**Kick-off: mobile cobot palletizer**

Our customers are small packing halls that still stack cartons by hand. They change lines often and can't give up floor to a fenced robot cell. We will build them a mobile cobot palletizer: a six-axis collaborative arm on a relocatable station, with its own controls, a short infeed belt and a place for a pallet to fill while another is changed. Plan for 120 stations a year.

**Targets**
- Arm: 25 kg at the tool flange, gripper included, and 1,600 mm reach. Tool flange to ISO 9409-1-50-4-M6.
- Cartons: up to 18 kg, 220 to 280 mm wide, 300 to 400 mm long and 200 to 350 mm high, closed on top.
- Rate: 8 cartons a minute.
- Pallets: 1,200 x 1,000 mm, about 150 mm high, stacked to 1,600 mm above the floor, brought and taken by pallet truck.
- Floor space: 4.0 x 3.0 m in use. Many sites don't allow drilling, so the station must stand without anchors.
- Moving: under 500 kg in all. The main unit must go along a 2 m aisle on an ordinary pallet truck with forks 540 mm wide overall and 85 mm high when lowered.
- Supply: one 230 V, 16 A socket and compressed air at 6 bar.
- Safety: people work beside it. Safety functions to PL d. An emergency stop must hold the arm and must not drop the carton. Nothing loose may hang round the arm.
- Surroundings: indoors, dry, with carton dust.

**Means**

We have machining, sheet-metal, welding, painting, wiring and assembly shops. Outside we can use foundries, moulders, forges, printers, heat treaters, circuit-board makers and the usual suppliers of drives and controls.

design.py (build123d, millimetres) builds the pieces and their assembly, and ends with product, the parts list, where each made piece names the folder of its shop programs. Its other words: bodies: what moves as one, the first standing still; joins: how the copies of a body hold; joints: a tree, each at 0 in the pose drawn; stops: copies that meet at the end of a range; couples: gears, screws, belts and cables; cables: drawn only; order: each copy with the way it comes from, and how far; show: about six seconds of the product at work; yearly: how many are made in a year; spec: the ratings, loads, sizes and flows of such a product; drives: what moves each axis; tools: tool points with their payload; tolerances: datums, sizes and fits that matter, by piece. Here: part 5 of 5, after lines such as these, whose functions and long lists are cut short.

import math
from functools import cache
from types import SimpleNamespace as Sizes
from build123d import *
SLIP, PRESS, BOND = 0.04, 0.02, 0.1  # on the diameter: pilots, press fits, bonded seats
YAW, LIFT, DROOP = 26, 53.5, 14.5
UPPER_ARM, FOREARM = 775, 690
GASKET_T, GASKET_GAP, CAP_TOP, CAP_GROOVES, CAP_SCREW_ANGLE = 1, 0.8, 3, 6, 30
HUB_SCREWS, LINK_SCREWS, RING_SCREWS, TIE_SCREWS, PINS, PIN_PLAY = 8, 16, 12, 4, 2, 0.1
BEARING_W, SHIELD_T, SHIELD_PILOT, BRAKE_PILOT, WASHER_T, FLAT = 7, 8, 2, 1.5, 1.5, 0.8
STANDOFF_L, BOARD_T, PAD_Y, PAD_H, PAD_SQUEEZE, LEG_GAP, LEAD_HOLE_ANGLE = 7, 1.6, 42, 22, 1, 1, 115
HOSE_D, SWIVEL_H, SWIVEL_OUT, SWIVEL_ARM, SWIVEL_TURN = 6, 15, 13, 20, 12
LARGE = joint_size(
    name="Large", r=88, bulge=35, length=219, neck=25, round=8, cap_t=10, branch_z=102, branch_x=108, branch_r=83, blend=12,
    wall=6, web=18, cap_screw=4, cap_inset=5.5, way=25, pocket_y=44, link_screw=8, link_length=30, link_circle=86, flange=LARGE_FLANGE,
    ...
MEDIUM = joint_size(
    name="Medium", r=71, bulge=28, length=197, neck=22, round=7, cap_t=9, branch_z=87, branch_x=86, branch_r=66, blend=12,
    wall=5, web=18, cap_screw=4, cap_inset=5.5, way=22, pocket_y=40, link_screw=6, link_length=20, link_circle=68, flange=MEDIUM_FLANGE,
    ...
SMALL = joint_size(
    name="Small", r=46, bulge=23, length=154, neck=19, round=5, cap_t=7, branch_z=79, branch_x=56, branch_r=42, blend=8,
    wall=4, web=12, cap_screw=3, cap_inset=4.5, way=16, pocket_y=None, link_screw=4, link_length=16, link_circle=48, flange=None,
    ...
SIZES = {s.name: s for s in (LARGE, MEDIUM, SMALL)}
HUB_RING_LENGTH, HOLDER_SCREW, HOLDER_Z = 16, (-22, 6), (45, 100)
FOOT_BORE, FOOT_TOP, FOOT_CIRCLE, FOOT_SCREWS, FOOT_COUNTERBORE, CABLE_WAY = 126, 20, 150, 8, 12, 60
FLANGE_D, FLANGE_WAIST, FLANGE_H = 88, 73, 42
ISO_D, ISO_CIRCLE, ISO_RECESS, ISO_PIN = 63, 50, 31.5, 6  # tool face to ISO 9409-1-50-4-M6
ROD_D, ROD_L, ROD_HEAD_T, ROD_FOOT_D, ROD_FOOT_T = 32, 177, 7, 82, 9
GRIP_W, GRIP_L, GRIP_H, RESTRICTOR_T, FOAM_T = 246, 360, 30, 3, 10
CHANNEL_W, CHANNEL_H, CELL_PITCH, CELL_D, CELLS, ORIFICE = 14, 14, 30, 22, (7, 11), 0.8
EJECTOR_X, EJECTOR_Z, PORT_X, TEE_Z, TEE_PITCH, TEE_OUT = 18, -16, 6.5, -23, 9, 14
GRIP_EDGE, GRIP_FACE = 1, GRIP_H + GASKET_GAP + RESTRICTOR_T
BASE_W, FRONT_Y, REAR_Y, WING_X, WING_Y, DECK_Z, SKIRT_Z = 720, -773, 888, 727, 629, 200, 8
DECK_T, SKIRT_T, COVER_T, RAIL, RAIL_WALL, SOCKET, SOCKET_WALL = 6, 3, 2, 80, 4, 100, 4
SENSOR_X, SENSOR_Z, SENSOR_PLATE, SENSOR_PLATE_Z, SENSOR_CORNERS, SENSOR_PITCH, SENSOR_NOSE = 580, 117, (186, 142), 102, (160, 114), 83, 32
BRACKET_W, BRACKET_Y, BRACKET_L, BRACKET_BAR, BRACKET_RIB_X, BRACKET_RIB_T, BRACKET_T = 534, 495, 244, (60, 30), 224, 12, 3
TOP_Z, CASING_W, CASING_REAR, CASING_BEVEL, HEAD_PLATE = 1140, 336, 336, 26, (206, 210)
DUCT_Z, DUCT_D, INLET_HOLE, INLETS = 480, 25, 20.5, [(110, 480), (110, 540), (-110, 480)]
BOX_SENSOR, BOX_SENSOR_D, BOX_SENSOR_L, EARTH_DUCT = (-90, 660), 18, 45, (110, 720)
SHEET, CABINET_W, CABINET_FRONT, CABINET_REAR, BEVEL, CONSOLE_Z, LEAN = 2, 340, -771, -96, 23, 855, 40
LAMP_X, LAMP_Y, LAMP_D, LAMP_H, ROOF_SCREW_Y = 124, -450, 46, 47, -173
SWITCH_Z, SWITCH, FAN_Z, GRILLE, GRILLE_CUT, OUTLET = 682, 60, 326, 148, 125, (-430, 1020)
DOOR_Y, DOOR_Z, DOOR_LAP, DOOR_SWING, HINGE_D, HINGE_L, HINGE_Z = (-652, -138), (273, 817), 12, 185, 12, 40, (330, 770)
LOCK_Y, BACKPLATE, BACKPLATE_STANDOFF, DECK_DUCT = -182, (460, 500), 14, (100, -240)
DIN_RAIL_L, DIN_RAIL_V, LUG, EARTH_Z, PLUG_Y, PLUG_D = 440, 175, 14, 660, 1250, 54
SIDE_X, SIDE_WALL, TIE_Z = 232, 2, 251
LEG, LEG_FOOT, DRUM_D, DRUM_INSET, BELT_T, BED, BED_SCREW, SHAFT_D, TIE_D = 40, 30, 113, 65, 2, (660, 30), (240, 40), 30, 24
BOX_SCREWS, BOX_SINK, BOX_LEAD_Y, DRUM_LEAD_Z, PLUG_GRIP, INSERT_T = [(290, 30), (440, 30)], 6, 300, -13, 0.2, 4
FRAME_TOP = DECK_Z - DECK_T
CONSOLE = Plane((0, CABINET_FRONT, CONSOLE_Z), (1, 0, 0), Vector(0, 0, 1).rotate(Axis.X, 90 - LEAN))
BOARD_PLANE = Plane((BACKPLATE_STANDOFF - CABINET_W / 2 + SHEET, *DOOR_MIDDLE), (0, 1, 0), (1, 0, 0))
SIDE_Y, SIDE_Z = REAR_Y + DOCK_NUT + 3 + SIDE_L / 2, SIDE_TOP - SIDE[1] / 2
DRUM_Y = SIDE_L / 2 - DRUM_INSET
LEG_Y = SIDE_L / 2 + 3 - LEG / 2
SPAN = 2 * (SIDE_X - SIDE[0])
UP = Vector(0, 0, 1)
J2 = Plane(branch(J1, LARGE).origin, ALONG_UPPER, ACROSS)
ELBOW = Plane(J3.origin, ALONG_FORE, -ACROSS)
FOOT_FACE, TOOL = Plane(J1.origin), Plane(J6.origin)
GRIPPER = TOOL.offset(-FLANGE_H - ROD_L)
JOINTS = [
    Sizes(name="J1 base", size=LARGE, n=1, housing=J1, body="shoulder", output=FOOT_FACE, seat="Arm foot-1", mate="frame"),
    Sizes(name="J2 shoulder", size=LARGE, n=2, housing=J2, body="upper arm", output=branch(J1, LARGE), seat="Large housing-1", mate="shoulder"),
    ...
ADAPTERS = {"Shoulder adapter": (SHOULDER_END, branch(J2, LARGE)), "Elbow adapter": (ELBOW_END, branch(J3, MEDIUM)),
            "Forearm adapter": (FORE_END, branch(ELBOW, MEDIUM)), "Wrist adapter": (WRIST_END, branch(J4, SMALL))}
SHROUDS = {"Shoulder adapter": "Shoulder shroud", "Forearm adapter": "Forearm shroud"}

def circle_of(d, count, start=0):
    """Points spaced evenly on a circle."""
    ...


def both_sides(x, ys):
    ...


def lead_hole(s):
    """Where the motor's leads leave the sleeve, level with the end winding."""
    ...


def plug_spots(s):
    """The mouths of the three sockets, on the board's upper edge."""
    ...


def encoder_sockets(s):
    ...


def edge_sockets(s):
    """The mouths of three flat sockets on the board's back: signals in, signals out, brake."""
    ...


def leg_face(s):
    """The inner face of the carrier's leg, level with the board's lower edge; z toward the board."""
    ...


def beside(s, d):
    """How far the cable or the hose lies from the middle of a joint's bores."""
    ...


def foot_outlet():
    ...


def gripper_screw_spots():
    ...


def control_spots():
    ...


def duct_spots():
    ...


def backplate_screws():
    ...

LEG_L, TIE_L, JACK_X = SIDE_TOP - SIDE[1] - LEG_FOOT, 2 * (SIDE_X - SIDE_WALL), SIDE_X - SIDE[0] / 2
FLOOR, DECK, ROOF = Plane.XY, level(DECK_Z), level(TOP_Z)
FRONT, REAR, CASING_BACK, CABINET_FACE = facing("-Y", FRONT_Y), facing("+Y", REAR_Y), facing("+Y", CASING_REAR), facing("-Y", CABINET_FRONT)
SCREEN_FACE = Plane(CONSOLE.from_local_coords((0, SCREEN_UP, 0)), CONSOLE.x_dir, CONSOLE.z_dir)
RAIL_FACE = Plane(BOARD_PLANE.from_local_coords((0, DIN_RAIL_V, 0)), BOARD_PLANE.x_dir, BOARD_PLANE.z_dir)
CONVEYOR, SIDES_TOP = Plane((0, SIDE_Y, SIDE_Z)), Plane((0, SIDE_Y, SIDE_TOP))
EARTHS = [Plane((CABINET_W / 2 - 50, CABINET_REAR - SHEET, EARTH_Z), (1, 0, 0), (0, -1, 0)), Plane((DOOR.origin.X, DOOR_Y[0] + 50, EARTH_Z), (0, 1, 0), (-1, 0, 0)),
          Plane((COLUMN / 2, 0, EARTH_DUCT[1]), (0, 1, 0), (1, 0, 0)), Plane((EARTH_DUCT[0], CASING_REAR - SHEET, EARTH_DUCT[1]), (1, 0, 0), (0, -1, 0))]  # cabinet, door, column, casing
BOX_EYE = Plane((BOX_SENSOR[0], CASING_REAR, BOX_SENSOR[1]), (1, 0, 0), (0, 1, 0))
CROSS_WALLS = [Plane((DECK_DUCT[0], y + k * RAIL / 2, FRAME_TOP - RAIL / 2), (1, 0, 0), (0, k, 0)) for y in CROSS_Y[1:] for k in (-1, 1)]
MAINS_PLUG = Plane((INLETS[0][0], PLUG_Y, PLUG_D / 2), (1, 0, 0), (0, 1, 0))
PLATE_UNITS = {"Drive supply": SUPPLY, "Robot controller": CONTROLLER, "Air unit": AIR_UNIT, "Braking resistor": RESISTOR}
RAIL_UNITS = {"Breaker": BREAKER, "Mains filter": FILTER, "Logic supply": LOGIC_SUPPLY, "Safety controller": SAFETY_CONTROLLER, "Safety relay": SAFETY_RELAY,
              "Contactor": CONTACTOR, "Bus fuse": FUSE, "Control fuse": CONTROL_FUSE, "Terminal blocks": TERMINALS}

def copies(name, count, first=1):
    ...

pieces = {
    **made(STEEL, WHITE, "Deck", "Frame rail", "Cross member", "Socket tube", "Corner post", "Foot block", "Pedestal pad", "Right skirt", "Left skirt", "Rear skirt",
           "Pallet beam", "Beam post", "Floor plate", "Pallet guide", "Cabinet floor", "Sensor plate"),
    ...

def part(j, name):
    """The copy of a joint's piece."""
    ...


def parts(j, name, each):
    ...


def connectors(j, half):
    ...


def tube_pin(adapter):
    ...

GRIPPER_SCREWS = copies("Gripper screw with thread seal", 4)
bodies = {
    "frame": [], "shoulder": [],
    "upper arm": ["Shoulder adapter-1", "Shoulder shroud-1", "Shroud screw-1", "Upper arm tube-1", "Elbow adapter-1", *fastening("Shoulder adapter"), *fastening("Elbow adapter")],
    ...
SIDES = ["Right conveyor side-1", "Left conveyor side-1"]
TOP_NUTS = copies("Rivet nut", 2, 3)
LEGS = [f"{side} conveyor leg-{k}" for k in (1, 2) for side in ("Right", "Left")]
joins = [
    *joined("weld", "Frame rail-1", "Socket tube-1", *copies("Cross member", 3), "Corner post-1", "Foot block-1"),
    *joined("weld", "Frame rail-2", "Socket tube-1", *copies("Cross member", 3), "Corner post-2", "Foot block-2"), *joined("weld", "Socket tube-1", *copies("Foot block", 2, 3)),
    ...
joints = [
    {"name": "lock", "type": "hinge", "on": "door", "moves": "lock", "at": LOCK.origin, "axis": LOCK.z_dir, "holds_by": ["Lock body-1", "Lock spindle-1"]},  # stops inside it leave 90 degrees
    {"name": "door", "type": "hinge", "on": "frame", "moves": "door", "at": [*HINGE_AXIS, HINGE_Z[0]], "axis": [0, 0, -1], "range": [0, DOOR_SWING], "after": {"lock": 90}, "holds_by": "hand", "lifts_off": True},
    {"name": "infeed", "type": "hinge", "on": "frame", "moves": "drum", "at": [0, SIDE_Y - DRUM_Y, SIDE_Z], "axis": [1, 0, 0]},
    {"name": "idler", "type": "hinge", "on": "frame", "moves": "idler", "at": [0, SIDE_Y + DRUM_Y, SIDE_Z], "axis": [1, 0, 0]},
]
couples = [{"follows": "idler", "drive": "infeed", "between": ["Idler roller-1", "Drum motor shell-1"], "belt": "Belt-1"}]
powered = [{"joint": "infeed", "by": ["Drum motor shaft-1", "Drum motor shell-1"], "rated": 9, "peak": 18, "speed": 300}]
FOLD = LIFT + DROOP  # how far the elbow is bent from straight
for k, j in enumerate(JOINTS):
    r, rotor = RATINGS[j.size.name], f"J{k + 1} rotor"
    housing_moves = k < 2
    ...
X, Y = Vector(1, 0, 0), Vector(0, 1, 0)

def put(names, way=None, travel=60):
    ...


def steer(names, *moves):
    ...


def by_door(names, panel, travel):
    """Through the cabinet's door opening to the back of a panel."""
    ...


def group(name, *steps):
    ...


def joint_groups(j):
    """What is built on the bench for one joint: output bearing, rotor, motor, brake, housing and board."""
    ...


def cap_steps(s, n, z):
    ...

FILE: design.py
def joint_steps(j):
    """A joint is stacked from above on the link that its output turns; every screw is driven along its axis.
    The two ring pins line up gear, motor and housing; the motor's leads are pinned into their plug once the housing is on."""
    z, tag, far = j.housing.z_dir, j.name[:2], j.size.length + 10
    return [
        put(parts(j, "hub pin", PINS), z, 20), put(f"@{tag} bearing", z, 35), put(parts(j, "link screw", LINK_SCREWS), z, 80),
        put(part(j, "flexspline"), z, 70), put(part(j, "circular spline"), z, 45), put(part(j, "output shaft"), z, 70),
        put(parts(j, "hub screw", HUB_SCREWS), z, far), put(part(j, "shaft seal"), z, far), put(f"@{tag} motor", z, far), put(f"@{tag} housing", z, far), put(parts(j, "ring screw", RING_SCREWS), z, far),
        put(f"@{tag} brake", z, 80), put(parts(j, "tie screw", TIE_SCREWS), z, 100), put([part(j, "motor encoder"), part(j, "motor encoder disc")], z, 60),
        put([part(j, "output encoder"), part(j, "output encoder disc")], z, 60), put(parts(j, "encoder screw", 2), z, 70),
        put(parts(j, "carrier spacer", 2), z, 60), put(f"@{tag} board", z, 130), put(parts(j, "carrier screw", 2), z, 70), {**put(part(j, "gap filler")), "in_place": "poured"},
        put(connectors(j, "plug"), z, 50), *cap_steps(j.size, j.n, z)]


def link_group(name, inner, outer, tube):
    """Bonded on the bench, with the shroud on it."""
    z = ADAPTERS[inner][1].z_dir
    pins = [put(tube_pin(end), ADAPTERS[end][1].x_dir * ADAPTERS[end][0].tube.rear, 15) for end in (inner, outer)]
    return group(name, put(f"{inner}-1"), put(f"{SHROUDS[inner]}-1", z, 110), put(tube, z, 70), put(f"{outer}-1", z, 70), *pins)


def outer_end_steps(name, link):
    """The link goes onto the lighter joint first, and a long driver reaches these screws through the tube."""
    z = ADAPTERS[name][1].z_dir
    return [put(copies(f"{name} pin", PINS), z, 20), put(f"@{link}", z, 20), put(copies(f"{name} screw", LINK_SCREWS), z, 660)]


def inner_end_steps(name, rest):
    """The flange is screwed on from outside, with its shroud slid up the tube."""
    end, face = ADAPTERS[name]
    z, shroud = face.z_dir, f"{SHROUDS[name]}-1"
    return [put(copies(f"{name} pin", PINS), z, 20), put(f"@{rest}", z, 20), {**put(copies(f"{name} screw", LINK_SCREWS), z, 25), "aside": {shroud: z * 400}},
            put(f"Shroud screw-{list(SHROUDS).index(name) + 1}", face.x_dir * end.tube.rear, 15)]


def side_group(name, k):
    """A conveyor side with its legs; k is 1 on the right, 2 on the left."""
    feet = [step for n in (k, k + 2) for step in (group(f"leg foot {n}", put(f"Leg foot-{n}"), put(f"Leg lock nut-{n}", UP, 45)), put(f"Leg insert-{n}", -UP, 20), put(f"@leg foot {n}", -UP, 45))]
    return group(name, put(SIDES[k - 1]), put(LEGS[k - 1::2], -UP, 20), put(f"End cap-{k}", Y, 20), put(f"Side plug-{k}", -Y, 20), *feet)


order = [
    group("right skirt", put("Right skirt-1"), put(copies("Skirt nut", 4), Y, 10)), group("left skirt", put("Left skirt-1"), put(copies("Skirt nut", 4, 5), Y, 10)),
    group("frame", put("Socket tube-1"), put(copies("Frame rail", 2), -Y, 20), put(copies("Cross member", 3), UP, 90),
          put(copies("Foot block", 4), -UP, 50), put(copies("Corner post", 2), -Y, 20), put("Pedestal pad-1", UP, 30), put("Deck-1", UP, 20),
          put("@right skirt", Vector(1, -1, 0), 30), put("@left skirt", Vector(-1, -1, 0), 30), put("Rear skirt-1", Y, 20), put(copies("Pallet guide", 4)[0::2], X, 20), put(copies("Pallet guide", 4)[1::2], -X, 20), put([*copies("Weld nut", 2), *copies("Docking nut", 2)], Y, 20)),

    put("@frame"), *[steer(f"Frame grommet-{k}", wall.z_dir * 15, UP * -180) for k, wall in enumerate(CROSS_WALLS, 1)],
    *[step for k in range(1, 5) for step in (group(f"foot {k}", put(f"Levelling foot-{k}"), put(f"Foot sole-{k}", -UP, 10), put(f"Lock nut-{k}", UP, 80)), put(f"@foot {k}", -UP, 180))],
    put(copies("Deck grommet", 2), UP, 20), put("Front cover-1", -Y, 20), put(copies("Front cover screw", 4), -Y, 20),
    *[step for k, side in ((1, X), (2, -X)) for step in (
        group(f"beam {k}", put(f"Floor plate-{k}"), put(f"Beam post-{k}", UP, 20), put(f"Pallet beam-{k}", -side, 20)),
        put(f"@beam {k}", side, 320), put(f"Beam bolt-{k}", -Y, 300),
        group(f"sensor {k}", put(f"Sensor plate-{k}"), put(f"Pallet sensor-{k}", Y, 20), put(copies("Sensor screw", 4, 4 * k - 3), -Y, 20)),
        put(f"@sensor {k}", -Y, 50), put(copies("Sensor plate screw", 4, 4 * k - 3), -Y, 20))],
    group("pedestal", put("Column foot-1"), put("Column-1", UP, 20), put("Gusset-1", X, 90), put("Gusset-2", Y, 90), put("Gusset-3", -X, 90), put("Column head-1", UP, 20),
          put("Earth stud-3", X, 20), put("Earth nut-3", X, 20), put("Column grommet-1", -Y, 15)),
    put("@pedestal", UP, 20), put(copies("Column bolt", 6), UP, 50),
    *[step for j in JOINTS for step in joint_groups(j)],
    link_group("upper link", "Shoulder adapter", "Elbow adapter", "Upper arm tube-1"), link_group("fore link", "Forearm adapter", "Wrist adapter", "Forearm tube-1"),
    group("wrist", put("Tool flange-1"), *joint_steps(JOINTS[5]), *joint_steps(JOINTS[4]), *joint_steps(JOINTS[3]), *outer_end_steps("Wrist adapter", "fore link")),
    group("elbow", put("Elbow hub-1"), put("Wrist fuse-1", ELBOW.z_dir, 50), put("Wrist fuse screw-1", ELBOW.z_dir, 100),
          put("Medium housing-2", ELBOW.z_dir, 110), put(copies("Elbow hub screw", RING_SCREWS), ELBOW.z_dir, 160),
          put("Medium cable bush-2", ELBOW.x_dir, 25), *cap_steps(MEDIUM, 2, ELBOW.z_dir), *joint_steps(JOINTS[2]), *outer_end_steps("Elbow adapter", "upper link")),
    group("arm", put("Arm plate-1"), put(copies("Foot dowel", 2), UP, 60), put("Arm foot-1", UP, 20), put(copies("Foot screw", FOOT_SCREWS), -UP, 60),
          put("Outlet cap-1", foot_outlet().z_dir, 20),
          *joint_steps(JOINTS[0]), *joint_steps(JOINTS[1]), *inner_end_steps("Shoulder adapter", "elbow"), *inner_end_steps("Forearm adapter", "wrist")),
    put("@arm", UP, 30), steer(copies("Arm plate screw", 4), UP * -50, Y * -400), steer(copies("Arm plate screw", 4, 5), UP * -50, X * 400),
    group("casing", put("Pedestal casing-1"), put(copies("Casing nut", 6), -UP, 10), put("Earth stud-4", -Y, 20), put("Earth nut-4", -Y, 20),
          put([*copies("Cable gland", 2), "Air inlet-1", "Box sensor-1"], Y, 50), put([*copies("Inlet nut", 3), "Box sensor nut-1"], -Y, 50)),
    put("@casing", Y, 460), put(["Casing screw-1", "Casing screw-3"], X, 20), put(["Casing screw-2", "Casing screw-4"], -X, 20),
    steer("Top cover-1", UP * 2, Y * 260), put(copies("Top cover screw", 6), UP, 15),
    group("bracket", put("Bracket plate-1"), put(copies("Bracket bar", 2), UP, 20), put(copies("Bracket rib", 2), UP, 40)),
    put("@bracket", UP, 20), put(copies("Bracket screw", 4), UP, 50),
    group("backplate", put("Backplate-1"), put(copies("Backplate nut", len(backplate_screws())), -X, 10), put("DIN rail-1", X, 20), put(copies("Rail screw", 2), X, 20),
          put([f"{name}-1" for name in PLATE_UNITS], X, 20), put(copies("Unit screw", 8), X, 130)),
    group("console", put("Console-1"), put(copies("Roof nut", 2), -UP, 10)),
    group("door", put("Door-1"), put(copies("Hinge barrel", 2), X, 20), put(["Earth stud-2", "Keeper nut-1"], -X, 10), put("Earth nut-2", -X, 20),
          put(["Lock body-1", "Lock spindle-1"], X, 25), put("Panel nut-8", -X, 20), put("Lock cam-1", -X, 10), put("Lock screw-1", -X, 15), steer("Door seal-1", X * -30)),
    group("cabinet", put("Cabinet shell-1"), put(copies("Backplate standoff", 4), -X, 20), put("Cabinet floor-1", -UP, 20), put("Cabinet back-1", Y, 20), put("@console", UP, 20),
          put(copies("Hinge pin", 2), X, 20), steer("Earth stud-1", Y * -120, X * 100), steer("Earth nut-1", Y * -120, X * 100),
          put(copies("Duct grommet", len(duct_spots())), -Y, 15), steer("Floor grommet-1", UP * 200, X * 120), put(copies("Roof screw", 2), UP, 15), put("Touchscreen-1", CONSOLE.z_dir, 50),
          by_door(copies("Screen clamp", 2), SCREEN_FACE, 45), by_door(copies("Screen screw", 4), SCREEN_FACE, 15),
          put(["Emergency stop button-1", "Start button-1", "Reset button-1", "Pause button-1", "Key switch-1"], CONSOLE.z_dir, 55), by_door(copies("Panel nut", 5), CONSOLE, 50),
          put(copies("Status lamp", 2), UP, 30), by_door(copies("Panel nut", 2, 6), Plane((0, LAMP_Y, TOP_Z)), 25), put("Main switch handle-1", -Y, 20), by_door("Main switch-1", Plane((0, CABINET_FRONT, SWITCH_Z), X, -Y), 20),
          put("Filter fan-1", -Y, 70), put("Outlet filter-1", -X, 30), put("@backplate", X, 340), put(copies("Backplate screw", 4), X, 340)),
    steer("@cabinet", UP * 4, Y * -40), put(copies("Cabinet screw", 4), UP, 15), put([f"{name}-1" for name in RAIL_UNITS], X, 340), steer("@door", UP * 16, Y * -9, X * 40),
    put("Keeper screw-1", X, 20),
    side_group("right side", 1), side_group("left side", 2),
    group("bed", put("Slider bed-1"), put(copies("Bed standoff", 2), X, 15), put(copies("Bed standoff", 2, 3), -X, 15)),
    group("end stop", put("End stop-1"), put("Nip guard-1", -UP, 20)),
    group("conveyor", put("@right side"), put(copies("Rivet nut", 2), X, 15),
          put(["Drum motor shaft-1", "Drum motor shell-1"], -X, 20), put(["Idler shaft-1", "Idler roller-1"], -X, 35), put("@bed", -X, 20), put(copies("Leg tie", 2), -X, 50),
          put(["Drum screw with thread lock-1", *copies("Bed screw", 2), *copies("Leg tie screw", 2)], X, 70), put("Belt control-1", X, 30), put(copies("Belt control screw", 2), X, 50),
          put("Belt-1", -X, 450), put("@left side", -X, 50), put(["Drum screw with thread lock-2", *copies("Bed screw", 2, 3), *copies("Leg tie screw", 2, 3)], -X, 70),
          put(copies("Jack screw with locking patch", 2), Y, 90), put(TOP_NUTS, UP, 15), put("@end stop", UP, 20), put(copies("End stop screw", 2), UP, 15),
          put(["Right guide-1", "Left guide-1"], UP, 70), put(copies("Guide screw", 4), UP, 20), put(copies("Guide nut", 4), -UP, 15)),
    put("@conveyor", Y, 20), put(copies("Docking screw", 2), Y, 60), put("Mains plug-1", Y, 20),
    group("rod", put("Rod foot-1"), put("Rod tube-1", UP, 10), put("Rod head-1", UP, 10), put("Rod dowel-1", UP, 15)),
    put("@rod", -UP, 20), put(copies("Rod screw", 4), -UP, 20),
    group("gripper", put("Gripper body-1"), put([*copies("Gripper dowel", PINS), "Air fitting-1", "Vacuum switch-1"], UP, 25), put("Air tee-1", -UP, 25), put(copies("Ejector", 2), Y, 105),
          put("Gripper gasket-1", -UP, 10), put("Restrictor plate-1", -UP, 20), put(copies("Restrictor screw", len(gripper_screw_spots())), -UP, 15), put("Foam pad-1", -UP, 20)),
    put("@gripper", -UP, 40), put(GRIPPER_SCREWS, UP, 25),
]


# ---------------------------------------------------------------- cables and hoses, all on the inside or behind the pedestal
BEND, SIGNAL_D, FLAT_D = 3.1, 4, 1.3  # bend radius in diameters
ORANGE, BLUE, LEAD_GREY, EARTH, RED = "#e8781e rubber", "#2a6fd6 plastic", "grey rubber", "#9bc020 rubber", "red rubber"


def lay(d, finish, stops):
    """A cable through (body, corner) stops, with each corner rounded."""
    spots = [Vector(p) for _, p in stops]
    ways = [(b - a).normalized() for a, b in zip(spots, spots[1:])]
    turns = [0, *[math.radians(a.get_angle(b)) for a, b in zip(ways, ways[1:])], 0]
    needs = [BEND * d * math.tan(turn / 2) for turn in turns]
    shares = [min(1, (b - a).length / (needs[k] + needs[k + 1] + 0.1)) for k, (a, b) in enumerate(zip(spots, spots[1:]))]
    through = [[stops[0][0], spots[0], ways[0]]]
    for k in range(1, len(spots) - 1):
        body, a, b, back = stops[k][0], ways[k - 1], ways[k], needs[k] * min(shares[k - 1], shares[k])
        middle = [[body, spots[k] + (b - a).normalized() * back * math.tan(turns[k] / 4), (a + b).normalized()]] if turns[k] > 0.8 else []
        through += [[body, spots[k] - a * back, a], *middle, [body, spots[k] + b * back, b]]
    through.append([stops[-1][0], spots[-1], ways[-1]])
    return {"d": d, "finish": finish, "through": [p for p, q in zip(through, through[1:]) if (p[1] - q[1]).length > 1] + through[-1:]}


def inside(face, body, *points):
    return [(body, face.from_local_coords(p)) for p in points]


def fixed(*points):
    return [("frame", p) for p in points]


def under_cap(s, d):
    return s.length - CAP_TOP - d / 2 - 1.5


def to_plug(s, slot, d, origin, column=0):
    """The last corner under the cap and the end in a plug, for a lead that comes level from 'origin'."""
    x, y = plug_spots(s)[slot]
    end = leg_face(s).from_local_coords((x + column * s.plug.pitch, y + s.plug.out, STANDOFF_L + BOARD_T + s.plug.high / 2))
    drop, radius = under_cap(s, d) - end.Z, BEND * d
    run = drop / math.tan(math.acos(max(1 - drop / radius, 0)))
    return [end + (Vector(origin) - end).project_to_plane(Plane.XY).normalized() * run + UP * drop, end]


def down_branch(s, y, d, top):
    x = s.sleeve_d / 2 + s.cable / 2 + 1.5
    return [(x, y, top), (x, y, s.branch_z - 0.35 * d), (s.branch_x + 8, y, s.branch_z)]


def shaft_run(j, d):
    """From a bus plug down the hollow shaft."""
    s, top = j.size, (0, beside(j.size, d), under_cap(j.size, d))
    return inside(j.housing, j.body, *to_plug(s, 0, d, top)[::-1], top) + inside(j.housing, j.mate, (0, beside(s, d), 8))


def branch_run(j, d):
    """From the other bus plug past the motor, and out through the branch."""
    way = down_branch(j.size, -beside(j.size, d), d, under_cap(j.size, d))
    return inside(j.housing, j.body, *to_plug(j.size, 2, d, way[0])[::-1], *way)


def hose_in_shaft(j):
    """From the output face up the hollow shaft into the swivel, which lets it turn with the output."""
    s, y = j.size, -beside(j.size, HOSE_D)
    return inside(j.housing, j.mate, (0, y, 8)) + inside(j.housing, j.body, (0, y, s.top_z + 6))


def hose_in_branch(j):
    """From the swivel past the motor, and out through the branch."""
    s, y = j.size, beside(j.size, HOSE_D)
    outlet = Vector(0, -y, s.top_z + SWIVEL_H) + Vector(SWIVEL_OUT, 0, 0).rotate(Axis.Z, SWIVEL_TURN)
    return inside(j.housing, j.body, outlet, *down_branch(s, y, HOSE_D, outlet.Z))


def in_elbow(y, *points):
    return inside(ELBOW, "forearm", *[(x, y, z) for x, z in points])


def to_edge(s, k, above):
    """The last two corners and the end of a flat lead into one of the sockets on the board's back."""
    x, y = edge_sockets(s)[k]
    out, back = x + math.copysign(BEND * FLAT_D + 0.2, x), STANDOFF_L - 1
    return [leg_face(s).from_local_coords(p) for p in ((out, *above), (out, y, back), (x, y, back))]


def joint_leads(j):
    """Three motor phases, the brake, the signal cores of both bus cables, and both encoders."""
    s, d, thin = j.size, round(0.44 * j.size.cable, 1), 2
    hole, leads = lead_hole(s), []
    for column, (u, v), finish in zip((-2, 0, 2), circle_of(1.2 * d, 3), (RED, "black rubber", "yellow rubber")):
        start, bend = (hole.from_local_coords((u, v, w)) for w in ((s.stator_d - s.sleeve_d) / 2, 2.5 * d))
        top = (bend.X, bend.Y, under_cap(s, d))
        leads.append(lay(d, finish, inside(j.housing, j.body, start, bend, top, *to_plug(s, 1, d, top, column))))
    rim = lambda angle, more, z: Vector(s.sleeve_d / 2 + more, 0, z).rotate(Axis.Z, angle)
    z = (s.brake_z + s.encoder_z) / 2
    leads.append(lay(FLAT_D, "white rubber", inside(j.housing, j.body, rim(-LEAD_HOLE_ANGLE, 0, z), rim(-LEAD_HOLE_ANGLE, 4.5, z), *to_edge(s, 2, (edge_sockets(s)[2][1] + 10, -4)))))
    for k, (x, y) in enumerate(plug_spots(s)[::2]):
        fork = leg_face(s).from_local_coords((x, y + s.plug.out + 1, STANDOFF_L + BOARD_T + s.plug.high / 2))
        leads.append(lay(FLAT_D, ORANGE, inside(j.housing, j.body, fork, *to_edge(s, k, (y + s.plug.out + 3, STANDOFF_L - 1)))))
    for z, (x, y), angle in zip((s.encoder_z + s.encoder_t / 2, s.reader_z + s.encoder_t / 2), encoder_sockets(s), (LEAD_HOLE_ANGLE + 12, LEAD_HOLE_ANGLE - 12)):
        edge, over = -s.board[0] / 2 - 2.4, STANDOFF_L + BOARD_T + 5
        board = [leg_face(s).from_local_coords(p) for p in ((edge - 2, y + 24, -6), (edge, y + 18, over - 4), (x, y + 8, over + 1), (x, y, over - 1))]
        leads.append(lay(thin, LEAD_GREY, inside(j.housing, j.body, rim(angle, 0, z), rim(angle, 8, z), *board)))
    return leads


def terminal(name, across=0, up=1):
    """On the front of a unit in the cabinet; 'across' and 'up' run from -1 to 1."""
    if name in RAIL_UNITS:
        u, w, h, deep = RAIL_UNITS[name]
        return RAIL_FACE.from_local_coords((u + 0.35 * across * w, 0.4 * up * h, 4 + 0.7 * deep))
    u, v, w, h, deep = PLATE_UNITS[name]
    return BOARD_PLANE.from_local_coords((u + 0.4 * across * w, v + up * (h / 2 - 10), deep))


def to_unit(lane, *where):
    """The last two stops of a wire that comes along the plane x = lane."""
    end = terminal(*where)
    return fixed((lane, end.Y, end.Z), end)


def between(d, finish, lane, first, second):
    return lay(d, finish, to_unit(lane, *first)[::-1] + to_unit(lane, *second))


def from_device(face, spot, depth, lane, *where, d=SIGNAL_D, finish=LEAD_GREY):
    return lay(d, finish, inside(face, "frame", (*spot, -depth), (*spot, -depth - 8 * d)) + to_unit(lane, *where))


def up_column(side):
    x = side * (LARGE.cable / 2 + 0.2)
    return fixed((x, CABINET_REAR - 70, DUCT_Z), (x, 0, DUCT_Z), (x, 0, TOP_Z))


def from_inlet(k, y=CASING_REAR):
    x, z = INLETS[k]
    return fixed((x, y, z), (x, CABINET_REAR - 50, z))


def to_sensor(side):
    """Through the cross members; it dips under the rail only behind the forks' way."""
    (x, y), high, low, behind = DECK_DUCT, FRAME_TOP - RAIL / 2, FRAME_TOP - RAIL - SIGNAL_D, WING_Y + 80
    x += side * SIGNAL_D
    return fixed((x, y, 2 * DECK_Z), (x, y, high), (x, BRACKET_Y, high), (x, WING_Y, low), (x, behind, low), (side * SENSOR_X, behind, low), (side * SENSOR_X, WING_Y + 30, low))


def from_pedestal_stud(stud, side):
    x, z = EARTH_DUCT[0] + side * SIGNAL_D, EARTH_DUCT[1]
    return inside(stud, "frame", (0, 0, 16)) + fixed((x, stud.origin.Y - 50, z), (x, CABINET_REAR - 50, z))


# Rails: 230 V 16 A from the plug through terminals, main switch, breaker and filter to both supplies.
#   Earth goes to the studs of cabinet, door, column and casing, and by the rail to the backplate; the column's bolts bond the base.
#   48 V 62 A from the drive supply through the contactor and a 63 A fuse to the terminals, the braking resistor (1.9 kW at 54 V) and the arm's bus.
#   The bus runs from board to board, in three cores of 2.5 mm2 a pole on contacts of 23 A (69 A), as far as the 30 A fuse in the elbow;
#   from there in four cores of 0.75 mm2 a pole on contacts of 8.5 A (34 A). The controller keeps the six axes together under 2.5 kW.
#   48 V 2 A from the drive supply, ahead of the contactor, through the control fuse to three thin cores in the same cable, which also holds the CAN FD pair:
#   AUX feeds the boards' logic and the vacuum switch; STO and BRK each pass two contacts of the safety relay, and enable the gate supplies and feed the brakes.
#   24 V 10 A from the logic supply to both controllers, safety relay and fan; the robot controller feeds screen, lamps, sensors and air valve, the relay the conveyor.
#   12 V, 5 V and 3.3 V are made on each drive board, which also switches BRK to its brake.
# Each line below is a cable or pair with all its cores, feed and return
# The bus cable is a bundle of loose fine-wire PTFE cores that twists along each hollow shaft, and is tied to that joint's pillar
# Each board drives its motor by three leads of four cores each (1.3 mm2 in the arm: 40 A lasting, 57 A at the peak; 0.25 mm2 in the wrist: 7 and 15 A),
#   its brake by one pair, and reads its two encoders by one lead each.
# The stop button's two contacts go to the safety relay. It drops the contactor, STO and BRK: whatever the processors do, and however the arm feeds the bus,
#   the bridges are off and the brakes close. The belt stops too, while the bistable valve keeps the vacuum on.
# A second processor on each board checks speed and torque from the encoders and shunts. It can cut that board's gate supply and brake, and reports to the safety controller,
#   which limits the tool's speed and force and opens the same relay. Only with a scanner or guard on its inputs does it allow full speed.
# With the key at 'release' and the white button held, the safety controller feeds BRK alone, and the brake chosen on the screen lifts; the bridges stay off.
# Start button, pressure switch, the pallet and box sensors and the relay's feedback go to the robot controller's inputs, key and white button to the safety controller's; reset goes to the relay.
# The belt control drives the drum motor. The air valve feeds both ejectors by a hose through all six joints, with a swivel in each.
#   The empty gripper draws about -20 kPa; its switch needs -35 kPa, which takes 42 covered cells. Its hose and lead are undone under the cap of J6.
j1, j2, j3, j4, j5, j6 = JOINTS
BIG, SLIM, CORD_X, BELT_BOX = LARGE.cable, SMALL.cable, INLETS[0][0], (SIDE_Y + DRUM_Y, SIDE_Z - 120)
cables = [
    lay(BIG, ORANGE, to_unit(0, "Terminal blocks", 1, -1)[::-1] + up_column(-1) + shaft_run(j1, BIG)[::-1]),
    lay(BIG, ORANGE, branch_run(j1, BIG) + shaft_run(j2, BIG)[-2::-1]),
    lay(BIG, ORANGE, branch_run(j2, BIG) + branch_run(j3, BIG)[::-1]),
    lay(BIG, ORANGE, shaft_run(j3, BIG) + in_elbow(beside(MEDIUM, BIG), (0, MEDIUM.web), (0, HOLDER_Z[0]))),
    lay(SLIM, ORANGE, in_elbow(beside(MEDIUM, SLIM), (8, MEDIUM.branch_z), (MEDIUM.branch_x + 20, MEDIUM.branch_z)) + branch_run(j4, SLIM)[::-1]),
    lay(SLIM, ORANGE, shaft_run(j4, SLIM)[:-1] + branch_run(j5, SLIM)[::-1]),
    lay(SLIM, ORANGE, shaft_run(j5, SLIM)[:-1] + branch_run(j6, SLIM)[::-1]),
    lay(SIGNAL_D, ORANGE, shaft_run(j6, SIGNAL_D) + inside(GRIPPER, "tool", (-PORT_X, 0, 90), (-PORT_X, 0, 26))),
    *[lay(HOSE_D, BLUE, stops) for stops in (
        to_unit(20, "Air unit", -1, 0)[::-1] + up_column(1) + hose_in_shaft(j1), hose_in_branch(j1) + hose_in_shaft(j2)[1:], hose_in_branch(j2) + hose_in_branch(j3)[::-1],
        hose_in_shaft(j3)[::-1] + in_elbow(-beside(MEDIUM, HOSE_D), (0, MEDIUM.web), (0, MEDIUM.branch_z), (MEDIUM.branch_x + 20, MEDIUM.branch_z)) + hose_in_branch(j4)[::-1],
        hose_in_shaft(j4)[1:] + hose_in_branch(j5)[::-1], hose_in_shaft(j5)[1:] + hose_in_branch(j6)[::-1],
        hose_in_shaft(j6)[::-1] + inside(GRIPPER, "tool", (PORT_X, 0, 90), (PORT_X, 0, 16)))],
    *[lay(4, BLUE, inside(GRIPPER, "tool", *[(PORT_X + side * TEE_PITCH / 2, y, TEE_Z) for y in (TEE_OUT, TEE_OUT + 4)], (3 * side, 33, TEE_Z), (3 * side, 52, TEE_Z),
                          (side * EJECTOR_X, 74, EJECTOR_Z), (side * EJECTOR_X, GRIP_L / 2 - 96, EJECTOR_Z))) for side in (1, -1)],
    *[lead for j in JOINTS for lead in joint_leads(j)],
    lay(10, BLUE, from_inlet(2, CASING_REAR - 10) + to_unit(40, "Air unit", 1, 0)),
    lay(10, "black rubber", fixed(MAINS_PLUG.origin, (CORD_X, REAR_Y + 110, PLUG_D / 2), (CORD_X, REAR_Y + 60, DECK_Z + 15), (CORD_X, REAR_Y - 100, DECK_Z + 15), (CORD_X, BRACKET_Y, DECK_Z + 90))
        + from_inlet(0, CASING_REAR + 80) + to_unit(60, "Terminal blocks", 1)),
    *[lay(4, EARTH, inside(stud, body, (0, 0, 16), (0, 0, 60)) + to_unit(80, "Terminal blocks", across)) for stud, body, across in zip(EARTHS, ("frame", "door"), (0.6, 0.3))],
    *[lay(4, EARTH, from_pedestal_stud(stud, side) + to_unit(50, "Terminal blocks", 0.1 + 0.05 * side)) for stud, side in zip(EARTHS[2:], (-1, 1))],
    from_device(CABINET_FACE, (0, SWITCH_Z + 15), 62, 40, "Terminal blocks", -0.2, d=7, finish="black rubber"),
    from_device(CABINET_FACE, (0, SWITCH_Z - 15), 62, -40, "Breaker", 0, -1, d=7, finish="black rubber"),
    between(7, "black rubber", -40, ("Breaker",), ("Mains filter", -1)),
    between(7, "black rubber", 0, ("Mains filter", 0, -1), ("Drive supply", -1)),
    between(7, "black rubber", -20, ("Mains filter", 0.6), ("Logic supply",)),
    between(9, RED, 10, ("Drive supply", 1), ("Contactor", -1, -1)),
    between(9, RED, -30, ("Contactor", 1), ("Bus fuse", 0, -1)),
    between(9, RED, -10, ("Bus fuse",), ("Terminal blocks", -0.4, -1)),
    between(9, RED, -50, ("Terminal blocks", 0.3, -1), ("Braking resistor", 1, 0)),
    between(SIGNAL_D, RED, -10, ("Logic supply", -1, -1), ("Robot controller", 0.2)),
    between(SIGNAL_D, RED, -20, ("Logic supply", 0, -1), ("Safety relay", -1, -1)),
    between(SIGNAL_D, LEAD_GREY, -30, ("Safety relay", 1), ("Contactor", 0)),
    between(SIGNAL_D, RED, 35, ("Drive supply", 0.6), ("Control fuse", 0, -1)),
    between(SIGNAL_D, RED, 30, ("Control fuse", -1), ("Safety relay", 0, -1)),
    between(SIGNAL_D, RED, -45, ("Control fuse", 1), ("Terminal blocks", -0.75)),
    between(SIGNAL_D, RED, -5, ("Logic supply", 1), ("Safety controller", -1)),
    between(SIGNAL_D, LEAD_GREY, 5, ("Safety controller", -1, -1), ("Safety relay", -0.5)),
    between(SIGNAL_D, LEAD_GREY, 45, ("Safety controller", 1, -1), ("Terminal blocks", -0.5)),
    between(SIGNAL_D, RED, 15, ("Safety relay", 0.5), ("Terminal blocks", -1)),
    between(SIGNAL_D, LEAD_GREY, 0, ("Safety relay", 1, -1), ("Robot controller", 0.6)),
    between(SIGNAL_D, LEAD_GREY, 25, ("Robot controller", 1), ("Terminal blocks", -1, -1)),
    between(SIGNAL_D, LEAD_GREY, -15, ("Robot controller", 1, -1), ("Air unit", -0.4, 0)),
    from_device(CABINET_FACE, (0, FAN_Z), 60, 30, "Logic supply", 1, -1, finish=RED),
    *[from_device(CONSOLE, control_spots()[k], 45, 10 + 8 * k, "Safety relay", across) for k, across in ((0, -1), (2, 0))],
    from_device(CONSOLE, control_spots()[1], 45, 58, "Robot controller", -1),
    *[from_device(CONSOLE, control_spots()[k], 45, 50 + 8 * k, "Safety controller", k - 3) for k in (3, 4)],
    *[from_device(ROOF, spot, 20, 100 + 10 * k, "Robot controller", -0.1 - 0.2 * k) for k, spot in enumerate(both_sides(LAMP_X, [LAMP_Y]))],
    from_device(SCREEN_FACE, (0, 0), 36, 90, "Robot controller", -0.5, d=6),
    *[lay(SIGNAL_D, LEAD_GREY, to_unit(DECK_DUCT[0] + side * SIGNAL_D, "Robot controller", 0.2 * side, -1)[::-1] + to_sensor(side)) for side in (1, -1)],
    lay(8, LEAD_GREY, fixed((SIDE_X, *BELT_BOX), (CORD_X + 20, *BELT_BOX), (CORD_X + 20, SIDE_Y - LEG_Y, TIE_Z + TIE_D)) + from_inlet(1, CASING_REAR + 120) + to_unit(CORD_X - 30, "Terminal blocks", -0.7, -1)),
    lay(SIGNAL_D, LEAD_GREY, inside(BOX_EYE, "frame", (0, 0, -BOX_SENSOR_L)) + fixed((BOX_SENSOR[0], CABINET_REAR - 40, BOX_SENSOR[1])) + to_unit(45, "Robot controller", 0.6, -1)),
    lay(SIGNAL_D, LEAD_GREY, inside(CONVEYOR, "frame", *[(x, y, DRUM_LEAD_Z) for x, y in ((SIDE_X, BOX_LEAD_Y), (JACK_X, BOX_LEAD_Y), (JACK_X, -DRUM_Y), (SPAN / 2, -DRUM_Y))])),
]


# ---------------------------------------------------------------- one cycle: off the left pallet, to the belt for a carton, onto the right pallet
def reach(turn, radius, height, **more):
    """Joint values that hold the gripper level, its foam at that radius and height."""
    out = radius - SMALL.branch_z - SMALL.branch_x
    rise = height + FOAM_T + GRIP_FACE + ROD_L + FLANGE_H + SMALL.branch_z - J2.origin.Z
    fold = math.acos((out ** 2 + rise ** 2 - UPPER_ARM ** 2 - FOREARM ** 2) / (2 * UPPER_ARM * FOREARM))
    lift = math.atan2(rise, out) + math.atan2(FOREARM * math.sin(fold), UPPER_ARM + FOREARM * math.cos(fold))
    shoulder, elbow = round(math.degrees(lift) - LIFT, 1), round(FOLD - math.degrees(fold), 1)
    return {"J1 base": turn, "J2 shoulder": shoulder, "J3 elbow": elbow, "J4 wrist 1": shoulder + elbow, "J5 wrist 2": 0, **more}


BELT_TURN, RIGHT_TURN = -90 - YAW, -180 - 2 * YAW
show = [
    {"move": reach(0, 1150, 1620, infeed=180), "seconds": 0.6},
    {"move": {**reach(BELT_TURN, 1150, 1250, infeed=540), "J6 wrist 3": YAW}, "seconds": 1.5},
    {"move": reach(BELT_TURN, 1150, 880), "seconds": 0.7},
    {"move": {**reach(BELT_TURN, 1100, 1250, infeed=720), "J5 wrist 2": 10}, "seconds": 0.7},
    {"move": {**reach(RIGHT_TURN, 1050, 1200, infeed=1080), "J6 wrist 3": 180 + 2 * YAW - 90}, "seconds": 1.5},
    {"move": reach(RIGHT_TURN, 1050, 500), "seconds": 1},
]


def bearing_seats(s):
    """About the sizes as drawn, these are k5 on the rotor shaft, and G7 in sleeve and end shield; the pilots between housing, sleeve and shield always slide."""
    front, rear, flange, pilot = s.front_z + BEARING_W / 2, s.rear_z + BEARING_W / 2, s.spline_z + s.flange_t / 2, s.sleeve_z - SHIELD_PILOT / 2
    return {f"{s.name} rotor shaft": [{"at": [0, (s.seat + PRESS / 2) / 2, z], "size": "js5", "ra": 0.4} for z in (front, rear)],
            f"{s.name} housing": [{"at": [0, s.ring_d / 2, flange], "size": "H7"}],
            f"{s.name} motor sleeve": [{"at": [0, 0, front], "size": "JS7", "ra": 0.8}, {"at": [0, (SLIP - s.ring_d) / 2, flange], "size": "h7"}, {"at": [0, -s.stator_d / 2, pilot], "size": "H7"}],
            f"{s.name} end shield": [{"at": [0, 0, rear], "size": "JS7", "ra": 0.8}, {"at": [0, (s.stator_d - SLIP) / 2, pilot], "size": "h7"}]}


product = {
    "name": "Mobile cobot palletizer", "yearly": 120, "pieces": pieces, "bodies": bodies, "joins": joins, "joints": joints, "couples": couples, "drives": powered,
    "stops": [{"joint": "door", "at": angle, "between": ["Door-1", "Cabinet shell-1"]} for angle in (0, DOOR_SWING)],
    "tools": [{"on": "Tool flange-1", "at": TOOL.offset(-FLANGE_H).origin, "payload_kg": 25}],
    "tolerances": {name: {"features": features} for s in SIZES.values() for name, features in bearing_seats(s).items()},
    "cables": cables, "order": order, "show": show,
    "spec": {"grams": 427000, "volts": 230, "watts": 2500, "mates": [["Tool flange-1", f"PCD {ISO_CIRCLE}"]],
             # The flow is suction, from a cell of the pad to an ejector's exhaust
             "flows": [{"of": "air", "bar": 0.6, "bore": ORIFICE, "in": GRIPPER.from_local_coords((0, 0, -GRIP_FACE - 2)),
                        "out": GRIPPER.from_local_coords((EJECTOR_X, GRIP_L / 2 - 2, EJECTOR_Z))}]},
}
